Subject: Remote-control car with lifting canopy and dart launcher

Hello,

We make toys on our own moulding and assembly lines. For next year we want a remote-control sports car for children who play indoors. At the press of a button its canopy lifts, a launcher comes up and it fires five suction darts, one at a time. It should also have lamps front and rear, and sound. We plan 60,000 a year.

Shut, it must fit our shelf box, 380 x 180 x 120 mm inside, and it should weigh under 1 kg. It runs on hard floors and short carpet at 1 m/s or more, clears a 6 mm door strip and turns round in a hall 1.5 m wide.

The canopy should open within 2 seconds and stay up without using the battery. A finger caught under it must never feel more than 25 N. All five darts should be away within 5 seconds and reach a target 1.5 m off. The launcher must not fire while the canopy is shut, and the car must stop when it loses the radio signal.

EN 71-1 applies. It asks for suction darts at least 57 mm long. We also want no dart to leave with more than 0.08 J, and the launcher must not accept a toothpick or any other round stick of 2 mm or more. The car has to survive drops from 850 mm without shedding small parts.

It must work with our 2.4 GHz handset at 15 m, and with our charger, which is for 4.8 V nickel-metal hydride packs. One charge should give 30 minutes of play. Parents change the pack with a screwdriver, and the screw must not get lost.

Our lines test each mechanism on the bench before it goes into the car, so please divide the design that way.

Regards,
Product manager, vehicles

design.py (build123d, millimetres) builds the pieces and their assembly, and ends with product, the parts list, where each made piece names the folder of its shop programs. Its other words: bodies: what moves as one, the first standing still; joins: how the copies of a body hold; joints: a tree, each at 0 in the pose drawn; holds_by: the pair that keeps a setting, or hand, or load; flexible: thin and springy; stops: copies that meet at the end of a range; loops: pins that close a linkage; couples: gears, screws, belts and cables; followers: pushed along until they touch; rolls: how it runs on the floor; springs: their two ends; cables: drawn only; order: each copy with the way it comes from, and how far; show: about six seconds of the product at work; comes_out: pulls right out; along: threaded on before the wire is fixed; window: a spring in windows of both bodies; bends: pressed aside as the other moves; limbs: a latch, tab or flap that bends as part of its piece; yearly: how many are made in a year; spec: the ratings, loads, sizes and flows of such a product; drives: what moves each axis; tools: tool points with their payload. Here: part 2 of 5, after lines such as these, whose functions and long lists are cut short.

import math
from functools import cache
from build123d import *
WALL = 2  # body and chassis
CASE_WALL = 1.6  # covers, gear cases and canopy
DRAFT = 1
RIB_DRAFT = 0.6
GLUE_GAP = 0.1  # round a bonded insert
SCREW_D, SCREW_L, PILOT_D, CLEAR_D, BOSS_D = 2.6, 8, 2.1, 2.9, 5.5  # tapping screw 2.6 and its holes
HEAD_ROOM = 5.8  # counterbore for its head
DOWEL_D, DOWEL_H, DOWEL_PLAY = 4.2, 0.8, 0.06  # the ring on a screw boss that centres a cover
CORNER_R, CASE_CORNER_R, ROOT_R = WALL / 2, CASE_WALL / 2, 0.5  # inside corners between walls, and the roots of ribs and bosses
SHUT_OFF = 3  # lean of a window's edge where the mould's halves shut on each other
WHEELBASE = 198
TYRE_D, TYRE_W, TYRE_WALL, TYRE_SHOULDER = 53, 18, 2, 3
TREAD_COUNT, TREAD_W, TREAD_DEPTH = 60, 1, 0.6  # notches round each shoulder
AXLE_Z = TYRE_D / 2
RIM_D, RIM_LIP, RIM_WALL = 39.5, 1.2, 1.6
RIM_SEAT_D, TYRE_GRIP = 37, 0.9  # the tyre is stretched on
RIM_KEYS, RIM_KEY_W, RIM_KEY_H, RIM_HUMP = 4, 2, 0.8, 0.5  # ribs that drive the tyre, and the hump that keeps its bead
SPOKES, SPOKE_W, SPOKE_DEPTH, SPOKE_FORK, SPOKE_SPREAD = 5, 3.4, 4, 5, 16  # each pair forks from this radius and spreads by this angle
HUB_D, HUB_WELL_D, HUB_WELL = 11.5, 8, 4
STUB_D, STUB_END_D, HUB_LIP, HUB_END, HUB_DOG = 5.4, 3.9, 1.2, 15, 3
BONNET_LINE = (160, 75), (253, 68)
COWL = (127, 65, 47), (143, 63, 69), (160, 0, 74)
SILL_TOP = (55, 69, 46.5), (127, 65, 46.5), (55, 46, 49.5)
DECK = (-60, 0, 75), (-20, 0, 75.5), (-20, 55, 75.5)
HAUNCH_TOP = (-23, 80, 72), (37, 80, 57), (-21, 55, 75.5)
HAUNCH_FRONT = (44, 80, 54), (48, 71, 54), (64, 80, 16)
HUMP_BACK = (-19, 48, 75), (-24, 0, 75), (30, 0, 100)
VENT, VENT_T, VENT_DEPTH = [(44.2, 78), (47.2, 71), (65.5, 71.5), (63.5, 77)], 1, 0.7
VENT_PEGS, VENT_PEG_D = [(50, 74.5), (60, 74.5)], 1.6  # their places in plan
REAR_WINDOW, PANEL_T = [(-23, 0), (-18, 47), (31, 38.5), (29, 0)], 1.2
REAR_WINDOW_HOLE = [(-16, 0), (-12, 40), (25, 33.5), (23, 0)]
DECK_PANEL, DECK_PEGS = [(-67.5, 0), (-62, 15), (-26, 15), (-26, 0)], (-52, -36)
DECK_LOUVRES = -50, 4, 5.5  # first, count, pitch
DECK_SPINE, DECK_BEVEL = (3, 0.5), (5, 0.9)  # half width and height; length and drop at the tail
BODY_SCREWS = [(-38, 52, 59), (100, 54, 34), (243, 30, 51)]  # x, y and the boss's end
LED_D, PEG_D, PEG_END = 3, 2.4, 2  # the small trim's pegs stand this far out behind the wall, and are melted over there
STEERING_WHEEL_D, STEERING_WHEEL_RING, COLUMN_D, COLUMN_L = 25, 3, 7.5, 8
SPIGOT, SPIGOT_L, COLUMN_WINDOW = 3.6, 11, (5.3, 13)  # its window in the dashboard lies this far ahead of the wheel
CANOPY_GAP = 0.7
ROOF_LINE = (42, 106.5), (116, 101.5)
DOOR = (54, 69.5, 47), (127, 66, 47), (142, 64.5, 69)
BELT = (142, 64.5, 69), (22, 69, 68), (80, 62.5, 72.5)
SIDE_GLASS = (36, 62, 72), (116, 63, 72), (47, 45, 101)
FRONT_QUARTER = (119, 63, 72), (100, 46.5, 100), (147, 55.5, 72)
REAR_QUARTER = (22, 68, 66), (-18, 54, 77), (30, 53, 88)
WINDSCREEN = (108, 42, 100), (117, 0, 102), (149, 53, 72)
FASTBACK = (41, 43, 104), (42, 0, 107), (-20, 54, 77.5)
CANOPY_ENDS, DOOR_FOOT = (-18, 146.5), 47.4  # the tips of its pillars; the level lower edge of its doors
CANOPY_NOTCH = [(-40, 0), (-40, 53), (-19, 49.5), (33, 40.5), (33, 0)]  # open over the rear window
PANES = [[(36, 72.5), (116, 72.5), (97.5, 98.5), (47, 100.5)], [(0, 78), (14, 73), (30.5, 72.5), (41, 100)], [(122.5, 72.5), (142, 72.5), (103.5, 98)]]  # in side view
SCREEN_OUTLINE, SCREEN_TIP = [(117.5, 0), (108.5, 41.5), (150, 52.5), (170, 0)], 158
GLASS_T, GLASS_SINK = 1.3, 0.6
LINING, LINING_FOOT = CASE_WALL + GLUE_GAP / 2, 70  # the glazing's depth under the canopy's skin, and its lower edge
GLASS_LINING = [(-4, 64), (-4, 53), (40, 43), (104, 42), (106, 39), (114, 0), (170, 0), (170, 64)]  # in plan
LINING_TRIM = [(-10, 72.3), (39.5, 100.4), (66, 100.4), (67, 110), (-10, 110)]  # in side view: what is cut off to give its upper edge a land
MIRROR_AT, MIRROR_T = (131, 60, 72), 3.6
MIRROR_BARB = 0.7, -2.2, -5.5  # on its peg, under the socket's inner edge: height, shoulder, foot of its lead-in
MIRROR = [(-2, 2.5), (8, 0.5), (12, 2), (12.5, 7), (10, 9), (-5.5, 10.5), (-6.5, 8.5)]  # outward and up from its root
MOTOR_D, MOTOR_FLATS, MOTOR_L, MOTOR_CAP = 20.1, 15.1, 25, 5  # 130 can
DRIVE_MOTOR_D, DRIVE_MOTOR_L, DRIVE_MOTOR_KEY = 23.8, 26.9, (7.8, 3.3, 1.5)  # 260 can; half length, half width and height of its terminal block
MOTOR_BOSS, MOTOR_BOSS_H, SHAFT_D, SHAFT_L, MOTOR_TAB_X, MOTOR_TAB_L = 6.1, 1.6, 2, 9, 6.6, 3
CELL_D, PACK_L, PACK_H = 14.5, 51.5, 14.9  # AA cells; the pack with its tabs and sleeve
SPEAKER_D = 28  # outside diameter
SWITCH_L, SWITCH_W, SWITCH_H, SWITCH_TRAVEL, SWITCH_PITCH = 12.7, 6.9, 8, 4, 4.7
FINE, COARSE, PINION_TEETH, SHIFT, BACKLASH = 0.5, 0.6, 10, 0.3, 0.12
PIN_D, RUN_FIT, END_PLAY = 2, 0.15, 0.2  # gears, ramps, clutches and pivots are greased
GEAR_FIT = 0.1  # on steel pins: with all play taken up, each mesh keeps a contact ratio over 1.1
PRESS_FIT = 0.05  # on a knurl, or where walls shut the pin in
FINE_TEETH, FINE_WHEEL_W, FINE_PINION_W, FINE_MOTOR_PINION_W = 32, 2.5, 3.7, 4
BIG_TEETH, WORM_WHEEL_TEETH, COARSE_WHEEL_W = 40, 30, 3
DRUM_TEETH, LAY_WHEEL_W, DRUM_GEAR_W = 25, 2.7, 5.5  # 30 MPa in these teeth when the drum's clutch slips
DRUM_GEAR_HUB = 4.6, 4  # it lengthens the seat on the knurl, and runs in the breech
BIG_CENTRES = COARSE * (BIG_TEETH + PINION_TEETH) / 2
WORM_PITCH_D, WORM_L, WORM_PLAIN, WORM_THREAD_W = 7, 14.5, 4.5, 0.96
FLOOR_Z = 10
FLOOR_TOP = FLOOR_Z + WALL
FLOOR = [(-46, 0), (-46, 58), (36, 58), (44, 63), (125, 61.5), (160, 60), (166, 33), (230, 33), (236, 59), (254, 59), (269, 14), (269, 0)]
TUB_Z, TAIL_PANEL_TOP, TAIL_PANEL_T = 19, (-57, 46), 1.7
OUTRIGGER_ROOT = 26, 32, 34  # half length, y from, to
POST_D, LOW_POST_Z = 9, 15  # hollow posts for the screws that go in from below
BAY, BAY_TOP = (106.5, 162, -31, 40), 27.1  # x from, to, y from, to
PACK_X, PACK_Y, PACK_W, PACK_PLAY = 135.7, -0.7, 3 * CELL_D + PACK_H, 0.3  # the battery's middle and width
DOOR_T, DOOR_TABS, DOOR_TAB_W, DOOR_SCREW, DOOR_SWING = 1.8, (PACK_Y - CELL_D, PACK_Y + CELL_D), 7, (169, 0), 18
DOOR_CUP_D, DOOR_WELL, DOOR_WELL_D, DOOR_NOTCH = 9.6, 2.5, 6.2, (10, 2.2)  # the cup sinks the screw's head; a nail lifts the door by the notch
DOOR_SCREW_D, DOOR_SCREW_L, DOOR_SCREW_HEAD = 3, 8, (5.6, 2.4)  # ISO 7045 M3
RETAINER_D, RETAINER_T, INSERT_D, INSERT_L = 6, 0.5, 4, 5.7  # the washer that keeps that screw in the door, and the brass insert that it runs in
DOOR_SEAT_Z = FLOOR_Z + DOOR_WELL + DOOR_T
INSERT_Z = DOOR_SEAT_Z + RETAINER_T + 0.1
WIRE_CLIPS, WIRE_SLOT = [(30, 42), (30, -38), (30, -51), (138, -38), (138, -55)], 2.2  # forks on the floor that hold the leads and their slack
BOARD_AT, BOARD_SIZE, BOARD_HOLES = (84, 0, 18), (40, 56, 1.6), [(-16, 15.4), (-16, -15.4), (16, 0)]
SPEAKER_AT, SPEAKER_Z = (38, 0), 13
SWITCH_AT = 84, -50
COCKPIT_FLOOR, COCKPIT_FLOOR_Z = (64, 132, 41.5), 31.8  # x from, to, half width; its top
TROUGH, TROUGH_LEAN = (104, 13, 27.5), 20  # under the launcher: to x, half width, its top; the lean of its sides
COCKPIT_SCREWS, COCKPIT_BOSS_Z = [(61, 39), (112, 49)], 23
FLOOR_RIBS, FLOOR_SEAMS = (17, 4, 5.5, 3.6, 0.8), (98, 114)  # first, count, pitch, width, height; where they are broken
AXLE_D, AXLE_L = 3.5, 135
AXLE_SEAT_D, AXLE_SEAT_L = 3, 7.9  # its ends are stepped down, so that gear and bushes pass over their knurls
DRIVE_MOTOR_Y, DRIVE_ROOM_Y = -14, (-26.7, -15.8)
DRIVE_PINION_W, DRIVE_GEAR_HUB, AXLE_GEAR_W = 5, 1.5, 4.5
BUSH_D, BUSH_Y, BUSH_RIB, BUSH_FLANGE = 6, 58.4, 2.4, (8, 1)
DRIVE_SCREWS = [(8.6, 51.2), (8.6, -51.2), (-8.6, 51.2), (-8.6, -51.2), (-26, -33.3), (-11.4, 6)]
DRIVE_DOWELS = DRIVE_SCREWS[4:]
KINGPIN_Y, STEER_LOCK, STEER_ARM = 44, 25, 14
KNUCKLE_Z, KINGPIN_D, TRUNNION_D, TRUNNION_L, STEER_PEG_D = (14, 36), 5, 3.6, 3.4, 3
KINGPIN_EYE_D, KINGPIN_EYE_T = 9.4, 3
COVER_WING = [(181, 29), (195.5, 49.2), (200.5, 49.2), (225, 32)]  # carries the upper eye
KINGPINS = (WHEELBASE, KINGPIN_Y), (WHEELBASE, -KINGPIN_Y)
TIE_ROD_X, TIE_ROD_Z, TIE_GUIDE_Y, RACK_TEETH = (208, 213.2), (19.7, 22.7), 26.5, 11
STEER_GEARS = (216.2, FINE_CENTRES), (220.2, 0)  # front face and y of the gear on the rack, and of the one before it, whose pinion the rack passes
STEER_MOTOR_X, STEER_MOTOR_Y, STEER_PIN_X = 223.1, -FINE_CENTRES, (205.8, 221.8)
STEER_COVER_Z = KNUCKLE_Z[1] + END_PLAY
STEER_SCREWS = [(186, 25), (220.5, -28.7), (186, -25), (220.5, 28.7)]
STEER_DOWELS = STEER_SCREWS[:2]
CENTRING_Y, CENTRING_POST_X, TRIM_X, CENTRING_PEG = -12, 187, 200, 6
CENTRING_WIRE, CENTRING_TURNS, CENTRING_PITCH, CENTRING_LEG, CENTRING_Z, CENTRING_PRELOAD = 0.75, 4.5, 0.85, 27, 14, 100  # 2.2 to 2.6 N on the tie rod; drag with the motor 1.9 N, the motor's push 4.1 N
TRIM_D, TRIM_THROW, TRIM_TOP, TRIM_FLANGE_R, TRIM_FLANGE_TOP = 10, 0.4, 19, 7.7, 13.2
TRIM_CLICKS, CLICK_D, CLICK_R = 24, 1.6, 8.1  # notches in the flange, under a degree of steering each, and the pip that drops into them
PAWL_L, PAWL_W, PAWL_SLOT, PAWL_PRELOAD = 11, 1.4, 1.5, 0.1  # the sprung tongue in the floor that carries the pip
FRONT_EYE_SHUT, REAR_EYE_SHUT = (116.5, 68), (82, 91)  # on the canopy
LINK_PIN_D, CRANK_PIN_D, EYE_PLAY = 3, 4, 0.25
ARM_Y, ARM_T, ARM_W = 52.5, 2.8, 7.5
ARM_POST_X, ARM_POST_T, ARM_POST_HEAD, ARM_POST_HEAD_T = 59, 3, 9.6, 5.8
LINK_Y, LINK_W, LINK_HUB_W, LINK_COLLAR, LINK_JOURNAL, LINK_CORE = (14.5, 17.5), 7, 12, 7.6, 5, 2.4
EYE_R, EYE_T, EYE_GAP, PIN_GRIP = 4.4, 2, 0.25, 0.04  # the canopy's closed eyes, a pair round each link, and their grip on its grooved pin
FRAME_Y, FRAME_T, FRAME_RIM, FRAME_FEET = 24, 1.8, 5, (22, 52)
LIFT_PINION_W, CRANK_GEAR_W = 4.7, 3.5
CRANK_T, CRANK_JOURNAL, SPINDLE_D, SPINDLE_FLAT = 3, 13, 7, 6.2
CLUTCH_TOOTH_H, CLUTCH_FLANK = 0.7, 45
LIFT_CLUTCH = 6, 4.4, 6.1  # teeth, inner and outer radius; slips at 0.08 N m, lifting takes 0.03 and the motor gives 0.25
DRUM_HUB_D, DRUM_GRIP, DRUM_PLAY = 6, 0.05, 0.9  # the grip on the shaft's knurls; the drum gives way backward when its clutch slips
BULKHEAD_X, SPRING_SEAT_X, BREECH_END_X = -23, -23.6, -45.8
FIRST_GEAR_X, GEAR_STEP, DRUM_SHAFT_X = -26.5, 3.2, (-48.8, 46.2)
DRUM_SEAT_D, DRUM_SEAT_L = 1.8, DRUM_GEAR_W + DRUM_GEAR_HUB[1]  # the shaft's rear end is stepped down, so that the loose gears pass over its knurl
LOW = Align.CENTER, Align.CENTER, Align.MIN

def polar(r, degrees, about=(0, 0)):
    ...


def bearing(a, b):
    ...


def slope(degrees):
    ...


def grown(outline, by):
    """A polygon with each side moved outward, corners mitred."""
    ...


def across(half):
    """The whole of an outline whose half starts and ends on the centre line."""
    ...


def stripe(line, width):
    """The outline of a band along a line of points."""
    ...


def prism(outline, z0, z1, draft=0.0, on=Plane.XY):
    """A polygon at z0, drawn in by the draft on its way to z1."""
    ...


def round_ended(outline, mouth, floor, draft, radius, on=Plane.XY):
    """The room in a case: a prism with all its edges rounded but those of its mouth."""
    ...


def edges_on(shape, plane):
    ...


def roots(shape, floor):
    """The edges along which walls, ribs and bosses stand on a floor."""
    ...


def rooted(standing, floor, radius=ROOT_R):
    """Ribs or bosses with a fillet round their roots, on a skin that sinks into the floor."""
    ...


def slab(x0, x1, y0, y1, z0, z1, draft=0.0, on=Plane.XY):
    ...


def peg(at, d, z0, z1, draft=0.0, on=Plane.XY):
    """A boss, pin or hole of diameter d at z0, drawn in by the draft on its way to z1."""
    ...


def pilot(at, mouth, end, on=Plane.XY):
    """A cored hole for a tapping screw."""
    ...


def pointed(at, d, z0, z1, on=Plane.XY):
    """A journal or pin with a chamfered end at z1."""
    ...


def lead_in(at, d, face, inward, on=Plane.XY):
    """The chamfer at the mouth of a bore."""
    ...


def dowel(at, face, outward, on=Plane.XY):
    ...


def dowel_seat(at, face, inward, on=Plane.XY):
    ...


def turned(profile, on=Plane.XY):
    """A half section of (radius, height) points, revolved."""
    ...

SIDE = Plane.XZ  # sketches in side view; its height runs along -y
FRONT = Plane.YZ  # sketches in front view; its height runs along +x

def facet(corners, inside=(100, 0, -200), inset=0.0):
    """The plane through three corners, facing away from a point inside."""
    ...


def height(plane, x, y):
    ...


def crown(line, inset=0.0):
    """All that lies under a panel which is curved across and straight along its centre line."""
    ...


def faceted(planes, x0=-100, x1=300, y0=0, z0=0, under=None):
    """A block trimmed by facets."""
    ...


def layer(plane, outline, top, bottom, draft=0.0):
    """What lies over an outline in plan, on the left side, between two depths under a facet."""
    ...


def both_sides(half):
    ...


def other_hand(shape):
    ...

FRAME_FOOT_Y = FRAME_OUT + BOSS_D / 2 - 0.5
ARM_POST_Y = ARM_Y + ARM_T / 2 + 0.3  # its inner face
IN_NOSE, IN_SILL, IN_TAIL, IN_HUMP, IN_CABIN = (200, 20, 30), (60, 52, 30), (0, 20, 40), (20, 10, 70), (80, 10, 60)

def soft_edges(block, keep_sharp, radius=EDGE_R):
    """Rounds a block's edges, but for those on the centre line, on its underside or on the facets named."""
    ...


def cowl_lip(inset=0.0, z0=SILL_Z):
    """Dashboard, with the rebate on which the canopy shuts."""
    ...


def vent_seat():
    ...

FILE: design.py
def make_vent_left():
    """It lies on its recess's floor, and its lower edge stays clear of the recess's lip."""
    floor, face = vent_seat(), facet(HAUNCH_FRONT, IN_TAIL)
    corners = [floor.to_local_coords(Vector(x, y, height(face if x > VENT[1][0] + 1 else floor, x, y))) for x, y in VENT]
    pegs = [floor.to_local_coords(Vector(x, y, height(floor, x, y))) for x, y in VENT_PEGS]
    with BuildPart() as vent:
        add(prism(grown([(p.X, p.Y) for p in corners], -0.35), 0, VENT_T, 3))
        add([peg((p.X, p.Y), VENT_PEG_D, 0.5, VENT_DEPTH - WALL - PEG_END, RIB_DRAFT) for p in pegs])
    return vent.part


def make_vent_right():
    return other_hand(make_vent_left())


def make_rear_window():
    back = facet(HUMP_BACK, IN_HUMP)
    hole = across(REAR_WINDOW_HOLE)
    with BuildPart() as half:
        add(layer(back, REAR_WINDOW, -PANEL_T, 0))
        add(layer(back, REAR_WINDOW, -0.5, 1.2) & (prism(grown(hole, -GLUE_GAP), 0, 150) - prism(grown(hole, -1.3), 0, 150)))  # locating rim
    return both_sides(half.part)


def make_deck_panel():
    deck = facet(DECK, IN_TAIL)
    first, count, pitch = DECK_LOUVRES
    (tip, _), (corner, half_w), (front, _), _ = DECK_PANEL
    (spine, rise), (run, drop) = DECK_SPINE, DECK_BEVEL
    with BuildPart() as half:
        add(layer(deck, DECK_PANEL, -CASE_WALL, 0))
        add(layer(deck, [(tip, 0), (corner, half_w), (corner + 1.2, half_w), (tip + 1.5, 0)], -0.5, 2.5))  # the lip that overhangs the tail
        split(bisect_by=facet([(x, y, height(deck, x, y) + CASE_WALL - z) for x, y, z in ((tip, 0, drop), (corner, half_w, drop), (tip + run, 0, 0))]), keep=Keep.BOTTOM)
        add(layer(deck, [(tip + run + 1, -1), (tip + run + 1, spine / 2), (corner + run, spine), (front - 1, spine), (front - 1, -1)], -CASE_WALL - rise, -1))
        add([layer(deck, stripe([(first + k * pitch, half_w + 1), (first + k * pitch - 2, half_w - 5)], 1.2), -3, 0.6 - CASE_WALL) for k in range(count)], mode=Mode.SUBTRACT)
    with BuildPart() as panel:
        add(both_sides(half.part))
        add([peg((x, 0), PEG_D, height(deck, x, 0) - WALL - PEG_END, height(deck, x, 0) + 0.5) for x in DECK_PEGS])
    return panel.part


def make_steering_wheel():
    """Its axis is z, the column points down."""
    with BuildPart() as wheel:
        Torus((STEERING_WHEEL_D - STEERING_WHEEL_RING) / 2, STEERING_WHEEL_RING / 2)
        with BuildSketch(Plane.XY.offset(-1)):
            Rectangle(3, STEERING_WHEEL_D - STEERING_WHEEL_RING)
            Rectangle((STEERING_WHEEL_D - STEERING_WHEEL_RING) / 2, 3, align=(Align.MAX, Align.CENTER))
        extrude(amount=2)
        add([peg((0, 0), COLUMN_D, 0, 1.5, 10), peg((0, 0), COLUMN_D, 0, -COLUMN_L + 2.5, DRAFT)])
        add(slab(-SPIGOT / 2, SPIGOT / 2, -SPIGOT / 2, SPIGOT / 2, -COLUMN_L + 3, -COLUMN_L - SPIGOT_L, 0.5))
        add(peg((0, 0), 4, 1.5, -3.5, 3), mode=Mode.SUBTRACT)
    return wheel.part


# ================================================================ Canopy, drawn shut
@cache
def canopy_volume(inset=0.0):
    """The left half as a solid: its outside, or with an inset the room in it."""
    ends = [facet(f, IN_CABIN, inset) for f in (WINDSCREEN, FASTBACK, REAR_QUARTER)]
    cabin = faceted([*ends, *[facet(f, IN_CABIN, inset) for f in (DOOR, SIDE_GLASS, FRONT_QUARTER)]], z0=44 - inset, under=crown(ROOF_LINE, inset))
    doors = faceted([*ends, facet(DOOR, IN_CABIN, inset), facet(BELT, IN_CABIN, inset), Plane.XY.offset(73 - inset)], z0=44 - inset)
    if inset in (CASE_WALL, LINING):  # the inside corners, and the glazing that lies in them
        cabin, doors = (soft_edges(block, [], CASE_CORNER_R) for block in (cabin, doors))
    with BuildPart() as part:
        add([cabin, doors])
    return part.part


def door_ends(y0=0):
    """Haunch and cowl, grown by the gap: they give the door its rear and front edges."""
    gap = -CANOPY_GAP
    return [faceted([facet(f, IN_TAIL, gap) for f in (HAUNCH_TOP, HAUNCH_FRONT, DECK)], y0=y0), faceted([facet(COWL, IN_NOSE, gap)], y0=y0, under=crown(BONNET_LINE, gap))]


@cache
def canopy_clearance():
    """The body under the shut canopy, grown by the gap."""
    gap, (haunch, cowl) = -CANOPY_GAP, door_ends(-1)
    with BuildPart() as part:
        add(haunch)
        add(faceted([facet(SILL_TOP, IN_SILL, gap)], y0=-1))
        add(cowl)
        add(cowl_lip(gap))
        add(prism(across(CANOPY_NOTCH), 60, 120))
    return part.part


def pane_outlines():
    """The side windows in plan, then the windscreen."""
    planes = [facet(f, IN_CABIN) for f in (SIDE_GLASS, SIDE_GLASS, FRONT_QUARTER)]
    side = lambda p, x, z: p.origin.Y - (p.z_dir.X * (x - p.origin.X) + p.z_dir.Z * (z - p.origin.Z)) / p.z_dir.Y
    return [*[[(x, side(p, x, z)) for x, z in pane] for pane, p in zip(PANES, planes)], across(SCREEN_OUTLINE)]


def window_openings(by=0.0):
    """Upright, as the mould opens; the heads of the side windows run level or square through the wall, so that frame and pane end in no feather edge."""
    openings = [prism(grown(outline, by + 0.2), 66, 110, RIB_DRAFT) for outline in pane_outlines()]
    for k, inward in enumerate((SIDE.z_dir, SIDE.z_dir, -facet(FRONT_QUARTER, IN_CABIN).z_dir)):
        with BuildPart() as window:
            add(openings[k] & canopy_volume())
            extrude(min(window.faces(), key=lambda face: face.normal_at().Y), amount=2 * CASE_WALL, dir=inward)
        openings[k] = window.part
    return openings


def eye_face(y, thick, side):
    """The outer face of the eye on one side of a link."""
    return y + side * (thick / 2 + EYE_GAP + EYE_T)


def eyes(at, y, thick):
    """A closed eye on each side of a link, on ribs that hang from above."""
    (x, z), taper = at, EYE_R * slope(RIB_DRAFT)
    with BuildPart() as pair:
        for side in (1, -1):
            near, far = sorted((y + side * (thick / 2 + EYE_GAP), eye_face(y, thick, side)))
            add(slab(x - 12, x + 12, near + taper, far - taper, z - EYE_R, 110, -RIB_DRAFT))
        add(peg(at, 2 * EYE_R, 0, -70, on=SIDE) + prism([(x - EYE_R, z), (x + EYE_R, z), (x + EYE_R + 4, 110), (x - EYE_R - 4, 110)], 0, -70, on=SIDE), mode=Mode.INTERSECT)
        add(peg(at, LINK_PIN_D - PIN_GRIP, 0, -70, on=SIDE), mode=Mode.SUBTRACT)
    return pair.part


def mirror_socket():
    """For the mirror's peg."""
    x, y, z = MIRROR_AT
    return slab(x - 1.25, x + 1.25, y + 1.45, y + 3.5, z - 4.2, z + 3, -RIB_DRAFT)


@cache
def make_canopy():
    with BuildPart() as half:
        add(canopy_volume())
        add(canopy_volume(CASE_WALL), mode=Mode.SUBTRACT)
        add([canopy_clearance(), *window_openings()], mode=Mode.SUBTRACT)
        add(slab(*CANOPY_ENDS, 0, 80, DOOR_FOOT, 120), mode=Mode.INTERSECT)
        add(mirror_socket(), mode=Mode.SUBTRACT)
        add([rib & canopy_volume(CASE_WALL / 2) for rib in eyes(REAR_EYE_SHUT, sum(LINK_Y) / 2, LINK_Y[1] - LINK_Y[0]).solids()])
        fillet(half.edges(Select.NEW), CASE_CORNER_R)
    return both_sides(half.part)


@cache
def make_glazing():
    """Windscreen and side windows in one moulding, bonded inside the canopy."""
    with BuildPart() as half:
        add(canopy_volume(GLASS_SINK) & prism(GLASS_LINING, LINING_FOOT, 110))
        add(Compound(window_openings(-2 * GLUE_GAP)), mode=Mode.INTERSECT)
        add((canopy_volume(LINING) & prism(GLASS_LINING, LINING_FOOT, 110)) - prism(LINING_TRIM, 0, -70, on=SIDE))
        add([canopy_volume(LINING + GLASS_T), canopy_clearance(), slab(SCREEN_TIP, 180, -5, 20, 60, 90)], mode=Mode.SUBTRACT)
        add(slab(MIRROR_AT[0] - 2, MIRROR_AT[0] + 2, MIRROR_AT[1] + 0.8, 70, 60, 75), mode=Mode.SUBTRACT)
        add(slab(FRONT_EYE_SHUT[0] - 2.5, FRONT_EYE_SHUT[0] + 2.5, ARM_Y, 70, 60, FRONT_EYE_SHUT[1] + 2, RIB_DRAFT), mode=Mode.SUBTRACT)  # the mould's pin passes here
        add([rib & canopy_volume(LINING + GLASS_T / 2) for rib in eyes(FRONT_EYE_SHUT, ARM_Y, ARM_T).solids()])
    return both_sides(half.part)


def make_mirror():
    """Its own y runs outward, and it is the same on both sides."""
    (inner, outer), (barb, shoulder, foot) = (1.5, 3.45), MIRROR_BARB
    stalk = [(inner, -7), (outer, -7), (outer, 3), (inner, 3), (inner, shoulder), (inner - barb, shoulder), (inner - barb, shoulder - 0.6), (inner, foot)]
    with BuildPart() as blade:
        with BuildSketch(FRONT):
            Polygon(*MIRROR, align=None)
            fillet(vertices(), 1.2)
        extrude(amount=MIRROR_T / 2, both=True, taper=14)
        add(prism(stalk, -1.2, 1.2, on=FRONT))  # its peg snaps through the canopy and is bonded down the inside of the door
    return blade.part


# ================================================================ Wheels: the axis is z, the outer face lies on z = 0
def rim_keys(grow=0.0):
    seat, half_w = RIM_SEAT_D / 2, RIM_KEY_W / 2 + grow
    section = [(seat - 0.6, -half_w - 0.3), (seat + RIM_KEY_H + grow, 0.2 - half_w), (seat + RIM_KEY_H + grow, half_w - 0.2), (seat - 0.6, half_w + 0.3)]
    return [Rot(0, 0, k * 360 / RIM_KEYS) * prism(section, -RIM_LIP, -TYRE_W) for k in range(RIM_KEYS)]


def make_tyre():
    top, bead = TYRE_D / 2, RIM_SEAT_D / 2 - 1
    with BuildPart() as tyre:
        with BuildSketch(Plane.XZ) as section:
            with Locations((bead, -0.5)):
                Rectangle(top - bead, TYRE_W - 0.5, align=(Align.MIN, Align.MAX))
            fillet(section.vertices().group_by(Axis.X)[-1], TYRE_SHOULDER)
            with Locations((bead, -0.5 - TYRE_WALL)):
                Rectangle(top - bead - TYRE_WALL, TYRE_W - 0.5 - 2 * TYRE_WALL, align=(Align.MIN, Align.MAX), mode=Mode.SUBTRACT)  # hollow
        revolve(axis=Axis.Z)
        add([peg((0, 0), RIM_D + 0.2, 0, -RIM_LIP), peg((0, 0), RIM_SEAT_D - TYRE_GRIP, -RIM_LIP, -TYRE_W)], mode=Mode.SUBTRACT)
        add(rim_keys(0.02), mode=Mode.SUBTRACT)
        with Locations((0, 0, -2), (0, 0, 1.5 - TYRE_W)), PolarLocations(top, TREAD_COUNT):
            Box(2 * TREAD_DEPTH, TREAD_W, 6, mode=Mode.SUBTRACT)
    return tyre.part


def make_rim():
    seat, inner, hump = RIM_SEAT_D / 2, RIM_SEAT_D / 2 - RIM_WALL, -TYRE_WALL - 0.6
    with BuildPart() as rim:
        add(turned([(inner + 0.3, 0), (RIM_D / 2 - 0.4, 0), (RIM_D / 2, -0.4), (RIM_D / 2, -RIM_LIP), (seat, -RIM_LIP), (seat, hump), (seat + RIM_HUMP, hump), (seat + RIM_HUMP, hump - 0.5), (seat, hump - 2), (seat, 0.4 - TYRE_W), (seat - 0.3, -TYRE_W), (inner, -TYRE_W), (inner - 0.2, -SPOKE_DEPTH - 0.5)]))
        add(rim_keys())
        for k in range(SPOKES):
            for spread in (-SPOKE_SPREAD, SPOKE_SPREAD):
                turn = k * 360 / SPOKES
                add(prism(stripe([polar(SPOKE_FORK, turn + spread / 6), polar(RIM_SEAT_D / 2 - 0.5, turn + spread)], SPOKE_W + 0.4), -SPOKE_DEPTH - 0.5, -0.5, 6))
        add(turned([(0, -0.3), (HUB_D / 2 - 0.4, -0.3), (HUB_D / 2, -SPOKE_DEPTH - 0.5), (HUB_D / 2 - 0.2, -HUB_WELL - 2), (STUB_D / 2 + 2.1, -HUB_WELL - 2), (STUB_D / 2 + 2, -HUB_END), (0, -HUB_END)]))
        add([peg((0, 0), HUB_WELL_D, 0, -HUB_WELL, 3), peg((0, 0), STUB_D + 0.4, -HUB_END, -HUB_WELL - HUB_LIP, RIB_DRAFT), peg((0, 0), STUB_END_D + 0.25, -HUB_WELL - HUB_LIP, -HUB_WELL, DRAFT)], mode=Mode.SUBTRACT)
        add(slab(-6, 6, -1.32, 1.32, -HUB_END, HUB_DOG - HUB_END, RIB_DRAFT), mode=Mode.SUBTRACT)  # slot for the rear hub's dogs
    return rim.part


# ================================================================ Gears: the axis is z, a tooth points along x
def teeth(module, count):
    shift, backlash = (SHIFT, 0) if count == PINION_TEETH else (-SHIFT, BACKLASH)
    pitch, pressure = module * count / 2, math.radians(20)
    base, tip, root = pitch * math.cos(pressure), pitch + module * (1 + shift), pitch - module * (1.25 - shift)
    involute = lambda a: math.tan(a) - a
    half = lambda r: math.degrees((module * (math.pi / 2 + 2 * shift * math.tan(pressure)) - backlash) / (2 * pitch) + involute(pressure) - involute(math.acos(min(base / r, 1))))
    start = max(base, root)
    edges = []
    for k in range(count):
        at = lambda r, side, n=k: (*polar(r, n * 360 / count + side * half(r)), 0)
        edges += [Edge.make_three_point_arc(at(start, s), at((start + tip) / 2, s), at(tip, s)) for s in (-1, 1)]
        edges += [Edge.make_line(at(tip, -1), at(tip, 1)), Edge.make_line(at(root, 1), at(root, -1, k + 1))]
        edges += [Edge.make_line(at(root, s), at(start, s)) for s in (-1, 1) if start > root]
    return Face(Wire(edges))


def gear(module, stages, bore, hubs=()):
    """stages: (teeth, from, to); hubs: (diameter, from, to)."""
    with BuildPart() as part:
        for count, z0, z1 in stages:
            with BuildSketch(Plane.XY.offset(z0)):
                add(teeth(module, count))
            extrude(amount=z1 - z0)
        for d, z0, z1 in hubs:
            add(peg((0, 0), d, z0, z1, RIB_DRAFT))
        Cylinder(bore / 2, 40, mode=Mode.SUBTRACT)
    return part.part


def meshing(count, angle, toward, other):
    """The angle of a gear that meshes with one lying at the given angle."""
    return toward + 180 + 180 / other - (angle - toward) * count / other


def make_fine_pinion():
    return gear(FINE, [(PINION_TEETH, 0, FINE_MOTOR_PINION_W)], SHAFT_D - PRESS_FIT)


def make_fine_gear():
    return gear(FINE, [(FINE_TEETH, 0, FINE_WHEEL_W), (PINION_TEETH, FINE_WHEEL_W, FINE_WHEEL_W + FINE_PINION_W)], PIN_D + GEAR_FIT)


def make_lay_gear():
    length = FIRST_GEAR_X - 3 * GEAR_STEP - BREECH_END_X - END_PLAY
    return gear(FINE, [(FINE_TEETH, 0, LAY_WHEEL_W)], PIN_D + GEAR_FIT) + gear(COARSE, [(PINION_TEETH, LAY_WHEEL_W, length)], PIN_D + GEAR_FIT)


def make_drum_gear():
    with BuildPart() as part:
        add(gear(COARSE, [(DRUM_TEETH, 0, DRUM_GEAR_W)], DRUM_SEAT_D - DRUM_GRIP))
        add(turned([(DRUM_GEAR_HUB[0] / 2, DRUM_GEAR_W), (DRUM_GEAR_HUB[0] / 2 + 0.1, WALL), (4.9, WALL), (5, DRUM_GEAR_W)]), mode=Mode.SUBTRACT)  # cored out between hub and rim
        add(pointed((0, 0), DRUM_GEAR_HUB[0], DRUM_GEAR_W, DRUM_SEAT_L))
        add([peg((0, 0), DRUM_SEAT_D - DRUM_GRIP, 0, DRUM_SEAT_L), lead_in((0, 0), DRUM_SEAT_D - 0.4, 0, 1)], mode=Mode.SUBTRACT)
    return part.part


def make_drive_pinion():
    return gear(COARSE, [(PINION_TEETH, 0, DRIVE_PINION_W)], SHAFT_D - PRESS_FIT)

def make_drive_gear():
    length = DRIVE_ROOM_Y[1] - DRIVE_ROOM_Y[0] - 2 * END_PLAY - DRIVE_GEAR_HUB
    return gear(COARSE, [(BIG_TEETH, 0, COARSE_WHEEL_W), (PINION_TEETH, COARSE_WHEEL_W, length)], PIN_D + GEAR_FIT, [(5, 0, -DRIVE_GEAR_HUB)])


def make_axle_gear():
    with BuildPart() as part:
        add(gear(COARSE, [(BIG_TEETH, 0, AXLE_GEAR_W - 1)], AXLE_D - PRESS_FIT))
        add(turned([(AXLE_D / 2 - PRESS_FIT / 2, 1), (3.5, 1), (3.5, AXLE_GEAR_W + 0.5), (AXLE_D / 2 - PRESS_FIT / 2, AXLE_GEAR_W + 0.5)]))
    return part.part


def make_lift_gear():
    return gear(COARSE, [(WORM_WHEEL_TEETH, 0, COARSE_WHEEL_W), (PINION_TEETH, COARSE_WHEEL_W, COARSE_WHEEL_W + LIFT_PINION_W)], PIN_D + GEAR_FIT)


def clutch_teeth(count, inner, outer, z=0.0, grow=0.0):
    """Radial ridges that stand down from z; grown, the grooves that they lie in."""
    top, foot = 0.35 + grow, 0.35 + grow + (CLUTCH_TOOTH_H + 0.5) * slope(CLUTCH_FLANK)
    ridge = prism([(-foot, z + 0.5), (foot, z + 0.5), (top, z - CLUTCH_TOOTH_H - grow), (-top, z - CLUTCH_TOOTH_H - grow)], inner - 8 * grow, outer + 8 * grow, on=FRONT)
    return [Rot(0, 0, k * 360 / count) * ridge for k in range(count)]


def make_crank_gear():
    with BuildPart() as part:
        add(gear(COARSE, [(BIG_TEETH, -CRANK_GEAR_W, 0)], SPINDLE_D + RUN_FIT))
        add(clutch_teeth(*LIFT_CLUTCH, grow=0.02), mode=Mode.SUBTRACT)
    return part.part


def make_worm():
    """One right-hand start; its lead angle of 4.9 degrees holds the canopy without power."""
    lead, pitch = math.pi * COARSE, WORM_PITCH_D / 2
    root, tip = pitch - 1.2 * COARSE, pitch + 0.9 * COARSE
    half = lambda r: WORM_THREAD_W / 2 + (pitch - r) * slope(20)
    turns = int((WORM_L - WORM_PLAIN - 1) / lead)
    with BuildPart() as turn:
        with BuildLine():
            path = Helix(lead, lead, pitch)
        with BuildSketch(Plane.XZ):
            Polygon((root - 0.2, -half(root - 0.2)), (tip, -half(tip)), (tip, half(tip)), (root - 0.2, half(root - 0.2)), align=None)
        sweep(path=path, is_frenet=True)
    with BuildPart() as worm:
        add(Rot(0, 0, 37) * peg((0, 0), 2 * root, 0, WORM_L))
        add([Pos(0, 0, WORM_PLAIN + lead / 2 + k * lead) * turn.part for k in range(turns)])
        add([peg((0, 0), SHAFT_D - PRESS_FIT, 0, SHAFT_L), peg((0, 0), SHAFT_D + 0.3, WORM_L, SHAFT_L - 1, RIB_DRAFT)], mode=Mode.SUBTRACT)
    return worm.part


# ================================================================ Chassis and covers
def rectangle(x0, x1, y0, y1):
    return [(x0, y0), (x1, y0), (x1, y1), (x0, y1)]


def rib(x0, x1, y0, y1, top, foot=FLOOR_TOP - 0.5):
    """A rib with these sizes at its top, thicker toward its foot."""
    return slab(x0, x1, y0, y1, top, foot, -RIB_DRAFT)


def mirrored(points):
    return [(x, side * y, *rest) for x, y, *rest in points for side in (1, -1)]


def chassis_posts():
    """Where screws go in from below: x, y and the top of each post."""
    return mirrored([*BODY_SCREWS, *[(x, y, COCKPIT_BOSS_Z) for x, y in COCKPIT_SCREWS], *[(x, FRAME_FOOT_Y, LOW_POST_Z) for x in FRAME_FEET], (ARM_POST_X, ARM_POST_Y + ARM_POST_T / 2, LOW_POST_Z)])


def chassis_bosses():
    """Where screws go in from above."""
    return [*[(x, y, AXLE_Z) for x, y in DRIVE_SCREWS], *[(x, y, STEER_COVER_Z) for x, y in STEER_SCREWS], *[(BOARD_AT[0] + x, y, BOARD_AT[2]) for x, y in BOARD_HOLES]]


DRIVE_PIN_X, DRIVE_MOTOR_X = -BIG_CENTRES, -2 * BIG_CENTRES
MOTOR_HALF = MOTOR_D / 2 + 0.15
DRIVE_MOTOR_ROOM = rectangle(DRIVE_MOTOR_X - DRIVE_MOTOR_D / 2 - 0.1, DRIVE_MOTOR_X + DRIVE_MOTOR_D / 2 + 0.1, DRIVE_MOTOR_Y - 0.12, DRIVE_MOTOR_Y + DRIVE_MOTOR_L + 0.12)
DRIVE_GEAR_ROOM = rectangle(DRIVE_MOTOR_X - 4.6, 13.3, *DRIVE_ROOM_Y)
DRIVE_PIN_Y = DRIVE_ROOM_Y[0] - 1.5, DRIVE_ROOM_Y[0] + 12.5
DRIVE_PIN_PADS = [(DRIVE_PIN_X - 2, DRIVE_PIN_X + 2, DRIVE_PIN_Y[0] - 1.3, DRIVE_ROOM_Y[0] - 0.5), (DRIVE_PIN_X - 2, DRIVE_PIN_X + 2, DRIVE_ROOM_Y[1] + 0.5, DRIVE_PIN_Y[1] + 1.3)]
STEER_MOTOR_ROOM = rectangle(STEER_MOTOR_X - 0.12, STEER_MOTOR_X + MOTOR_L + 0.12, STEER_MOTOR_Y - MOTOR_HALF, STEER_MOTOR_Y + MOTOR_HALF)
PIP_AT = TRIM_X - TRIM_THROW, CENTRING_Y - CLICK_R + PAWL_PRELOAD
PAWL = PIP_AT[0] - PAWL_L, PIP_AT[0] + CLICK_D, PIP_AT[1] - PAWL_W + 0.2, PIP_AT[1] + 0.2
STEER_PIN_PADS = [(x0, x1, y - 1.85, y + 1.85) for x, y in STEER_GEARS for x0, x1 in ((STEER_PIN_X[0] - 1.3, TIE_ROD_X[0] - 0.5), (x + END_PLAY, STEER_MOTOR_X - 0.2))]


def drive_seats():
    """The half-round seats that chassis and drive cover share."""
    along = lambda x, d, y0, y1: peg((x, AXLE_Z), d, -y0, -y1, on=SIDE)
    end = DRIVE_MOTOR_Y + DRIVE_MOTOR_L
    return [along(0, AXLE_D + 1, -40, 0), along(0, BUSH_D + 0.04, 54, 62), along(0, BUSH_D + 0.04, -54, -62), along(DRIVE_PIN_X, PIN_D + 0.04, DRIVE_PIN_Y[0] - 0.1, DRIVE_PIN_Y[1] + 0.1),
            along(DRIVE_MOTOR_X, MOTOR_BOSS + 0.1, DRIVE_MOTOR_Y - 3, DRIVE_MOTOR_Y + 1), prism([(DRIVE_MOTOR_X + x, AXLE_Z + z) for x, z in terminal_window()], 1 - end, -end - 3, on=SIDE)]


def terminal_window():
    return [(-8.6, 0), (-8, -3.4), (8, -3.4), (8.6, 0), (8, 3.4), (-8, 3.4)]


def steering_seats():
    end = STEER_MOTOR_X + MOTOR_L
    return [*[peg((y, AXLE_Z), PIN_D + 0.04, STEER_PIN_X[0] - 0.1, STEER_PIN_X[1] + 0.1, on=FRONT) for _, y in STEER_GEARS], peg((STEER_MOTOR_Y, AXLE_Z), MOTOR_BOSS + 0.1, STEER_MOTOR_X - 3, STEER_MOTOR_X + 1, on=FRONT),
            prism([(STEER_MOTOR_Y + y, AXLE_Z + z) for y, z in terminal_window()], end - 1, end + 3, on=FRONT)]


def door_ear(grow=0.0):
    return grown(rectangle(BAY[1] - 2, DOOR_SCREW[0] + 5.2, DOOR_SCREW[1] - 5.2, DOOR_SCREW[1] + 5.2), grow)


def door_tab_ways(reach, z0):
    """The room of the door's tabs, as far as this behind the bay."""
    return [slab(BAY[0] - reach, BAY[0] + 1, y - DOOR_TAB_W / 2 - 0.6, y + DOOR_TAB_W / 2 + 0.6, z0, FLOOR_TOP + 3, SHUT_OFF + 0.5) for y in DOOR_TABS]


def battery_room():
    """The bay, the recess for the door's ear and the notches for its tabs."""
    return [round_ended(rectangle(*BAY), FLOOR_Z, BAY_TOP, DRAFT, CASE_CORNER_R), prism(door_ear(0.3), FLOOR_Z, FLOOR_Z + DOOR_T), peg(DOOR_SCREW, DOOR_CUP_D + 0.6, FLOOR_Z, DOOR_SEAT_Z, DRAFT), peg(DOOR_SCREW, RETAINER_D + 0.3, FLOOR_Z, INSERT_Z), *door_tab_ways(WALL + 0.3, FLOOR_Z)]


def battery_lead_way():
    """The battery's leads leave the bay through this window."""
    return slab(BAY[0] - 4, BAY[0] + 4, BAY[3] - 8.4, BAY[3] - 1.6, BAY_TOP + WALL, TUB_Z, SHUT_OFF + 0.5)


def bay_ribs():
    """They keep the battery in its place, and the door shuts on them."""
    x0, x1, y0, y1 = BAY
    near, far = PACK_Y - PACK_W / 2 - PACK_PLAY, PACK_Y + PACK_W / 2 + PACK_PLAY
    plans = [*[(x, x + 1.4, y0 - 0.5, near) for x in (x0 + 12, x1 - 8)], (x0 + 10, x1 - 12, far, far + 1.4), *[(x0 - 0.5, PACK_X - PACK_L / 2 - PACK_PLAY, y, y + 1.4) for y in (-24, 6)]]
    return [slab(*plan, BAY_TOP + 0.5, FLOOR_Z + DOOR_T, RIB_DRAFT) for plan in plans]


def post_socket(side):
    """A block on the chassis, and the pocket in it that keeps an arm post from turning."""
    x, y, long, wide = ARM_POST_X, side * (ARM_POST_Y + ARM_POST_T / 2), ARM_POST_HEAD / 2 - 0.8 + 0.05, BOSS_D / 2 + 0.05
    pocket = rectangle(x - long, x + long, y - wide, y + wide)
    return rib(x - long - 1.5, x + long + 1.5, *sorted((y - side * (wide + 1.9), y + side * (wide + 2.8))), TUB_Z), [prism(pocket, LOW_POST_Z, TUB_Z, -RIB_DRAFT), prism(grown(pocket, 0.6), TUB_Z, TUB_Z - 0.7, 45)]


def tail_panel(thick):
    (x0, _), (x1, z1) = FLOOR[0], TAIL_PANEL_TOP
    return [(x0, FLOOR_Z), (x0 + thick, FLOOR_Z), (x1 + thick, z1), (x1, z1)]


def tub_room():
    """The inside of the chassis' rim and tail panel, with its corners rounded."""
    _, (x0, z0), (x1, z1), _ = tail_panel(TAIL_PANEL_T)
    with BuildPart() as room:
        add(prism(grown([(x - 5 * (x == FLOOR[0][0]), y) for x, y in across(FLOOR)], -WALL), TUB_Z, FLOOR_TOP, DRAFT))
        split(bisect_by=facet(((x0, 0, z0), (x1, 0, z1), (x0, 1, z0)), IN_TAIL), keep=Keep.BOTTOM)
        fillet(room.edges() - edges_on(room, Plane.XY.offset(TUB_Z)), CORNER_R)
    return room.part


def outrigger():
    """The left one. Its flanks run into a round eye about the kingpin, so that the rim passes it at the same distance from lock to lock."""
    (half, inner, outer), eye, r = OUTRIGGER_ROOT, KINGPINS[0], KINGPIN_EYE_D / 2
    rear, front = WHEELBASE - half, WHEELBASE + half
    lean = bearing((rear, outer), eye) + math.degrees(math.asin(r / math.dist((rear, outer), eye)))
    start, tip, end = (polar(r, 90 + a, eye) for a in (-lean, 0, lean))
    with BuildPart() as part:
        with BuildSketch(Plane.XY.offset(FLOOR_Z)):
            with BuildLine():
                ThreePointArc(start, tip, end)
                Polyline(end, (rear, outer), (rear, inner), (front, inner), (front, outer), start)
            make_face()
        extrude(amount=KNUCKLE_Z[0] - END_PLAY - FLOOR_Z, taper=DRAFT)
    return part.part


@cache
def make_chassis():
    floor, on_floor = across(FLOOR), Plane.XY.offset(FLOOR_TOP)
    bay = prism(grown(rectangle(*BAY), WALL), FLOOR_Z + 1, BAY_TOP + 1.8, DRAFT)
    rod0, rod1 = TIE_ROD_X
    rod_rest, stop_face, pinion_y = TIE_ROD_Z[0] - 0.05, TIE_GUIDE_Y + CASE_WALL / 2, STEER_GEARS[0][1]
    sx, sy = SWITCH_AT
    motor_rest = AXLE_Z - MOTOR_FLATS / 2 - 0.02
    with BuildPart() as chassis:
        add(prism(floor, FLOOR_Z, TUB_Z, DRAFT))
        add(tub_room(), mode=Mode.SUBTRACT)
        add(prism(tail_panel(TAIL_PANEL_T), -57, 57, on=SIDE) & prism(rectangle(-70, 0, -57.3, 57.3), FLOOR_Z, 50, 2))
        add([outrigger(), other_hand(outrigger())])
        fillet(roots(chassis, Plane.XY.offset(KNUCKLE_Z[0] - END_PLAY)), CASE_CORNER_R)
        # battery bay
        add((rooted(bay, on_floor, CORNER_R) & prism(grown(floor, -WALL / 2), FLOOR_Z, FLOOR_TOP + WALL)) - door_tab_ways(2 * WALL, FLOOR_TOP))
        add(bay)
        add([prism(door_ear(WALL), FLOOR_Z + 1, FLOOR_TOP + DOOR_T, DRAFT), peg(DOOR_SCREW, DOOR_CUP_D + 3.6, FLOOR_TOP, DOOR_SEAT_Z + WALL, DRAFT), peg(DOOR_SCREW, 2 * INSERT_D, INSERT_Z + INSERT_L + 2.5, FLOOR_TOP, -RIB_DRAFT)])
        # gearbox walls
        add([rooted(prism(grown(room, CASE_WALL), AXLE_Z, FLOOR_TOP - 0.5, -RIB_DRAFT), on_floor, CASE_CORNER_R) for room in (DRIVE_MOTOR_ROOM, DRIVE_GEAR_ROOM, STEER_MOTOR_ROOM)])
        add([rib(*pad, AXLE_Z) for pad in DRIVE_PIN_PADS + STEER_PIN_PADS])
        add([round_ended(room, AXLE_Z, FLOOR_TOP, RIB_DRAFT, CASE_CORNER_R) for room in (DRIVE_MOTOR_ROOM, DRIVE_GEAR_ROOM, STEER_MOTOR_ROOM)], mode=Mode.SUBTRACT)
        add([rooted(rib(DRIVE_MOTOR_X - 13, DRIVE_MOTOR_X + 13, y, y + 1.2, AXLE_Z - DRIVE_MOTOR_D / 2 - 0.02), on_floor) for y in (DRIVE_MOTOR_Y + 4, DRIVE_MOTOR_Y + 18)])
        add([rooted(rib(x, x + 1.2, STEER_MOTOR_Y - 11, STEER_MOTOR_Y + 11, motor_rest), on_floor) for x in (STEER_MOTOR_X + 4, STEER_MOTOR_X + 16)])
        add([rib(-5.2, 5.2, *sorted((side * (BUSH_Y - 0.1), side * (BUSH_Y - BUSH_RIB))), AXLE_Z, FLOOR_Z) for side in (1, -1)])
        # tie rod guides, centring post
        add([rooted(rib(rod0 - 2.2, rod1 + 2.2, *sorted((side * stop_face, side * (stop_face - WALL))), TIE_ROD_Z[1] + END_PLAY), on_floor) for side in (1, -1)])
        add([slab(rod0 - 0.2, rod1 + 0.2, y - 2, y + 2, TIE_ROD_Z[1] + 1, rod_rest, RIB_DRAFT) for y in (TIE_GUIDE_Y, -TIE_GUIDE_Y)], mode=Mode.SUBTRACT)
        add(rooted(rib(rod0 - 1.5, rod1, pinion_y - CASE_WALL / 2, pinion_y + CASE_WALL / 2, rod_rest), on_floor))  # holds the rack up to its pinion
        add([peg((CENTRING_POST_X, CENTRING_Y), 8, FLOOR_TOP - 0.5, CENTRING_Z - CENTRING_WIRE / 2), peg((CENTRING_POST_X, CENTRING_Y), CENTRING_PEG - 0.5, FLOOR_TOP, TRIM_TOP, RIB_DRAFT)])
        # speaker ring, switch pocket, guides for the side frames
        add(rooted(peg(SPEAKER_AT, SPEAKER_D + 3, FLOOR_TOP - 0.5, SPEAKER_Z + 2, DRAFT), on_floor))
        add(rooted(rib(sx - SWITCH_L / 2 - 1.5, sx + SWITCH_L / 2 + 1.5, sy - SWITCH_W / 2 - 1.5, sy + SWITCH_W / 2 + 1.5, FLOOR_TOP + 6), on_floor))
        add([rooted(rib(28, 46, *sorted((side * (FRAME_Y - 0.15), side * (FRAME_Y - 1.5))), LOW_POST_Z + 3), on_floor) for side in (1, -1)])
        add([rooted(peg((x, y), POST_D, z, FLOOR_TOP - 0.5, -RIB_DRAFT), on_floor) for x, y, z in chassis_posts()])
        add([rooted(peg((x, y), BOSS_D, z, FLOOR_TOP - 0.5, -RIB_DRAFT), on_floor) for x, y, z in chassis_bosses()])
        add([*[dowel(at, AXLE_Z, 1) for at in DRIVE_DOWELS], *[dowel(at, STEER_COVER_Z, 1) for at in STEER_DOWELS]])
        add([rib(x - 2, x + 2, *sorted((y + side * WIRE_SLOT / 2, y + side * (WIRE_SLOT / 2 + 1.3))), TUB_Z) for x, y in WIRE_CLIPS for side in (1, -1)])
        for block, pocket in map(post_socket, (1, -1)):
            add(block)
            add(pocket, mode=Mode.SUBTRACT)
        add([peg(SPEAKER_AT, SPEAKER_D + 0.2, SPEAKER_Z, SPEAKER_Z + 3), peg(SPEAKER_AT, SPEAKER_D - 4, FLOOR_TOP, SPEAKER_Z + 1)], mode=Mode.SUBTRACT)
        add([slab(SPEAKER_AT[0] + x - 1, SPEAKER_AT[0] + x + 1, -(w := math.sqrt(11.5 ** 2 - (abs(x) + 1) ** 2)), w, FLOOR_Z, FLOOR_TOP) for x in (-8, -4, 0, 4, 8)], mode=Mode.SUBTRACT)  # sound slots
        add([slab(sx - SWITCH_L / 2 - 0.05, sx + SWITCH_L / 2 + 0.05, sy - SWITCH_W / 2 - 0.05, sy + SWITCH_W / 2 + 0.05, FLOOR_TOP, FLOOR_TOP + 7, -RIB_DRAFT), slab(sx - 4.5, sx + 4.5, sy - 2, sy + 2, FLOOR_Z, FLOOR_TOP)], mode=Mode.SUBTRACT)
        add([*battery_room(), *drive_seats(), *steering_seats()], mode=Mode.SUBTRACT)
        add(battery_lead_way(), mode=Mode.SUBTRACT)
        add(bay_ribs())
        add([hole for x, y, z in chassis_posts() for hole in (peg((x, y), HEAD_ROOM, z - WALL, FLOOR_Z, -RIB_DRAFT), peg((x, y), CLEAR_D, z - WALL, z))], mode=Mode.SUBTRACT)
        add([pilot((x, y), z + DOWEL_H, max(z - 8.5, FLOOR_Z + 1)) for x, y, z in chassis_bosses()], mode=Mode.SUBTRACT)
        add([peg((x, y), 2.8, z - 10, FLOOR_Z, -RIB_DRAFT) for x, y, z in chassis_bosses() if z > 25], mode=Mode.SUBTRACT)
        add([peg(DOOR_SCREW, INSERT_D, FLOOR_Z, INSERT_Z + INSERT_L + 1), peg((CENTRING_POST_X, CENTRING_Y), 3, FLOOR_Z, TRIM_TOP - 1.5, RIB_DRAFT), peg((TRIM_X - TRIM_THROW, CENTRING_Y), TRIM_D, FLOOR_Z, FLOOR_TOP)], mode=Mode.SUBTRACT)
        add([cut for at in KINGPINS for cut in (peg(at, TRUNNION_D + EYE_PLAY, FLOOR_Z, KNUCKLE_Z[0]), lead_in(at, TRUNNION_D, KNUCKLE_Z[0] - END_PLAY, -1))], mode=Mode.SUBTRACT)
        # the trim knob's pawl
        add(slab(PAWL[0], PAWL[1] + PAWL_SLOT, PAWL[2] - PAWL_SLOT, PAWL[3] + PAWL_SLOT, FLOOR_Z, FLOOR_TOP), mode=Mode.SUBTRACT)
        add([slab(*PAWL, FLOOR_Z, FLOOR_TOP - 0.3), peg(PIP_AT, CLICK_D, FLOOR_Z, TRIM_FLANGE_TOP, RIB_DRAFT)])
    return chassis.part


def make_battery_door():
    x0, x1, y0, y1 = BAY
    top = FLOOR_Z + DOOR_T
    with BuildPart() as door:
        add([prism(grown(rectangle(*BAY), -0.3), FLOOR_Z, top, 3), prism(door_ear(), FLOOR_Z, top, 3), peg(DOOR_SCREW, DOOR_CUP_D - 0.3, top - 0.5, top + DOOR_WELL, DRAFT)])
        for y in DOOR_TABS:
            add(prism([(x0 + 2.2, top - 0.5), (x0 + 0.6, top - 0.5), (x0 + 0.4, FLOOR_TOP + 0.05), (x0 - WALL - 1.5, FLOOR_TOP + 0.05), (x0 - WALL - 1.5, FLOOR_TOP + 1.2), (x0 + 1.6, FLOOR_TOP + 1.5)], -y - DOOR_TAB_W / 2, -y + DOOR_TAB_W / 2, on=SIDE))
        add(slab(x1 - DOOR_NOTCH[1] - 0.3, x1, DOOR_TABS[1] - DOOR_NOTCH[0] / 2, DOOR_TABS[1] + DOOR_NOTCH[0] / 2, FLOOR_Z, top, -3), mode=Mode.SUBTRACT)
        add([peg(DOOR_SCREW, DOOR_SCREW_D + 0.4, FLOOR_Z, DOOR_SEAT_Z), peg(DOOR_SCREW, DOOR_WELL_D, FLOOR_Z, FLOOR_Z + DOOR_WELL, DRAFT)], mode=Mode.SUBTRACT)
    return door.part


def make_drive_cover():
    rooms = [(DRIVE_MOTOR_ROOM, AXLE_Z + DRIVE_MOTOR_D / 2 + 0.03), (DRIVE_GEAR_ROOM, AXLE_Z + 13.2), (rectangle(-3.6, 3.6, BUSH_RIB - BUSH_Y, BUSH_Y - BUSH_RIB), AXLE_Z + BUSH_D / 2 + 0.1)]
    with BuildPart() as cover:
        add([prism(grown(room, CASE_WALL), AXLE_Z, top + CASE_WALL, DRAFT) for room, top in rooms])
        add([slab(*pad, AXLE_Z, AXLE_Z + 2.6, DRAFT) for pad in DRIVE_PIN_PADS])
        add([slab(-5.2, 5.2, *sorted((side * (BUSH_Y - 0.1), side * (BUSH_Y - BUSH_RIB))), AXLE_Z, AXLE_Z + BUSH_D / 2 + 0.1 + CASE_WALL, DRAFT) for side in (1, -1)])
        add([slab(x - 5.6, x + 5.6, y - 5.6, y + 5.6, AXLE_Z, AXLE_Z + WALL, DRAFT) for x, y in DRIVE_SCREWS])
        add([round_ended(room, AXLE_Z, top, RIB_DRAFT, CASE_CORNER_R) for room, top in rooms], mode=Mode.SUBTRACT)
        add([*drive_seats(), *[peg(at, CLEAR_D, AXLE_Z, AXLE_Z + WALL) for at in DRIVE_SCREWS], *[dowel_seat(at, AXLE_Z, 1) for at in DRIVE_DOWELS]], mode=Mode.SUBTRACT)
    return cover.part


def steering_cover_mouths():
    return [*[dowel_seat(at, STEER_COVER_Z, 1) for at in STEER_DOWELS], *[lead_in(at, TRUNNION_D + EYE_PLAY, STEER_COVER_Z, 1) for at in KINGPINS]]


def make_steering_cover():
    z, under = STEER_COVER_Z, Plane((0, 0, STEER_COVER_Z), z_dir=(0, 0, -1))
    rod0, rod1 = TIE_ROD_X
    nose, near, far = STEER_MOTOR_X + MOTOR_L + 2.5, STEER_MOTOR_Y + 12.5, STEER_MOTOR_Y - 12.5
    with BuildPart() as cover:
        add(prism([*COVER_WING, (225, near), (nose, near), (nose, far), (225, far), *[(x, -y) for x, y in COVER_WING[::-1]]], z, z + CASE_WALL, DRAFT))
        add(prism(grown(STEER_MOTOR_ROOM, CASE_WALL), AXLE_Z, z + 0.5, -RIB_DRAFT))
        add([rib(x0, x1, y0, y1, AXLE_Z, z + 0.5) for x0, x1, y0, y1 in STEER_PIN_PADS])
        add([rib(rod0 - 1, x - FINE_WHEEL_W - FINE_PINION_W - END_PLAY, y - 1.85, y + 1.85, AXLE_Z, z + 0.5) for x, y in STEER_GEARS])  # keep the gears in their places
        add([rib(rod0 - 2.2, rod1 + 2.2, y - CASE_WALL / 2, y + CASE_WALL / 2, TIE_ROD_Z[1] + END_PLAY, z + 0.5) for y in (TIE_GUIDE_Y, -TIE_GUIDE_Y)])  # keep the tie rod down
        add(rib(CENTRING_POST_X - 4, TRIM_X + 2, CENTRING_Y - 0.7, CENTRING_Y + 0.7, TRIM_TOP + 0.1, z + 0.5))  # keeps spring and trim peg down
        fillet(roots(cover, under), ROOT_R)
        add(round_ended(STEER_MOTOR_ROOM, AXLE_Z, z, RIB_DRAFT, CASE_CORNER_R), mode=Mode.SUBTRACT)
        add([rooted(rib(x, x + 1.2, STEER_MOTOR_Y - 11, STEER_MOTOR_Y + 11, AXLE_Z + MOTOR_FLATS / 2 + 0.03, z + 0.5), under) for x in (STEER_MOTOR_X + 4, STEER_MOTOR_X + 16)])
        add([rib(x - CASE_WALL / 2, x + CASE_WALL / 2, 0.5 - KINGPIN_Y, KINGPIN_Y - 0.5, z + CASE_WALL + 6, z + 0.5) for x in (WHEELBASE - 3.2, WHEELBASE + 3.2)])  # carry the front wheels' load
        fillet(roots(cover, Plane.XY.offset(z + CASE_WALL)), CASE_CORNER_R)
        add([peg(at, KINGPIN_EYE_D, z + 0.5, z + KINGPIN_EYE_T, DRAFT) for at in KINGPINS])
        add([*steering_seats(), *[peg(at, CLEAR_D, z, z + CASE_WALL) for at in STEER_SCREWS], *steering_cover_mouths(), *[peg(at, TRUNNION_D + EYE_PLAY, z, z + KINGPIN_EYE_T) for at in KINGPINS]], mode=Mode.SUBTRACT)
    return cover.part


def make_cockpit_floor():
    (x0, x1, half_w), top = COCKPIT_FLOOR, COCKPIT_FLOOR_Z
    end, trough_w, trough_z = TROUGH
    first, count, pitch, width, rise = FLOOR_RIBS
    stops = [x0 + 3, *FLOOR_SEAMS, x1 - 10]
    with BuildPart() as half:
        add(slab(x0, x1, -5, half_w, top, top - CASE_WALL, DRAFT) & slab(x0, x1, 0, half_w, 0, top))
        add([slab(x - 4, max(x + 4, x0 + 3), min(y - 4, half_w - 1), y + 4.5, top, top - CASE_WALL, DRAFT) for x, y in COCKPIT_SCREWS])  # ears
        add(slab(x0 - 5, end + 1, -5, trough_w + 2, top - 0.5, trough_z - CASE_WALL, TROUGH_LEAN) & slab(x0, x1, 0, half_w, 0, top))
        fillet(roots(half, Plane((0, 0, top - CASE_WALL), z_dir=(0, 0, -1))).filter_by(lambda e: e.center().Y > 0.1 and e.center().X > x0 + 0.1), CASE_CORNER_R)
        add(round_ended(rectangle(x0 - 5, end - 0.5, -5, trough_w + 0.5), top, trough_z, TROUGH_LEAN, CASE_CORNER_R), mode=Mode.SUBTRACT)
        add([slab(a + 0.6, b - 0.6, first + k * pitch, first + k * pitch + width, top, top + rise, 30) for k in range(count) for a, b in zip(stops, stops[1:])])
        add([peg(at, BOSS_D, COCKPIT_BOSS_Z, top - 0.5, -RIB_DRAFT) for at in COCKPIT_SCREWS])
        add([pilot(at, COCKPIT_BOSS_Z, top - 1.3) for at in COCKPIT_SCREWS], mode=Mode.SUBTRACT)
    return both_sides(half.part)


# ================================================================ Axle and steering
def shaft(d, length):
    with BuildPart() as part:
        Cylinder(d / 2, length, align=LOW)
        chamfer(part.edges().filter_by(GeomType.CIRCLE), d / 10)
    return part.part


def stepped(d, length, seat_d, seats):
    """The half section of a shaft whose two ends are stepped down over these lengths."""
    r, seat, cone = d / 2, seat_d / 2, (d - seat_d) / 2 / slope(30)
    first, last = ([(0, 0), (0.8 * seat, 0), (seat, 0.2 * seat), (seat, l - cone), (r, l)] if l else [(0, 0), (0.8 * r, 0), (r, 0.2 * r)] for l in seats)
    return [*first, *[(x, length - z) for x, z in last[::-1]]]


AXLE_PROFILE = stepped(AXLE_D, AXLE_L, AXLE_SEAT_D, (AXLE_SEAT_L, AXLE_SEAT_L))
DRUM_SHAFT_PROFILE = stepped(PIN_D, DRUM_SHAFT_X[1] - DRUM_SHAFT_X[0], DRUM_SEAT_D, (DRUM_SEAT_L, 0))


def make_rear_axle():
    """Knurled under its gear and both hubs, which stop on its shoulders; the knurls are not drawn"""
    return turned(AXLE_PROFILE)


def make_drum_shaft():
    """Knurled under the clutch hub and the gear; the knurls are not drawn"""
    return turned(DRUM_SHAFT_PROFILE)


def make_axle_bush():
    bore, (flange_d, flange_t) = (AXLE_D + RUN_FIT) / 2, BUSH_FLANGE
    return turned([(bore, -3), (BUSH_D / 2 - 0.3, -3), (BUSH_D / 2, -2.7), (BUSH_D / 2, 0), (flange_d / 2, 0), (flange_d / 2, flange_t), (bore + 0.3, flange_t), (bore, flange_t - 0.3)])


def stub(collar_d, z0, z1):
    """A stub axle as the rim sees it: a collar from z0, the journal, and the stepped end at z1 that the screw bears on."""
    shoulder = -HUB_WELL - HUB_LIP - (z1 > -HUB_WELL) * END_PLAY
    foot = -HUB_END - END_PLAY
    return turned([(0, z0), (collar_d / 2, z0), (collar_d / 2 - 0.07, foot), (STUB_D / 2 + 0.07, foot), (STUB_D / 2 - 0.03, shoulder), (STUB_END_D / 2, shoulder), (STUB_END_D / 2, z1 - 0.2), (STUB_END_D / 2 - 0.2, z1), (0, z1)])


def stub_relief():
    """Wider than the pilot hole, so that the screw doesn't split the stub's thin end."""
    return peg((0, 0), SCREW_D - 0.3, 0, -HUB_WELL - HUB_LIP)
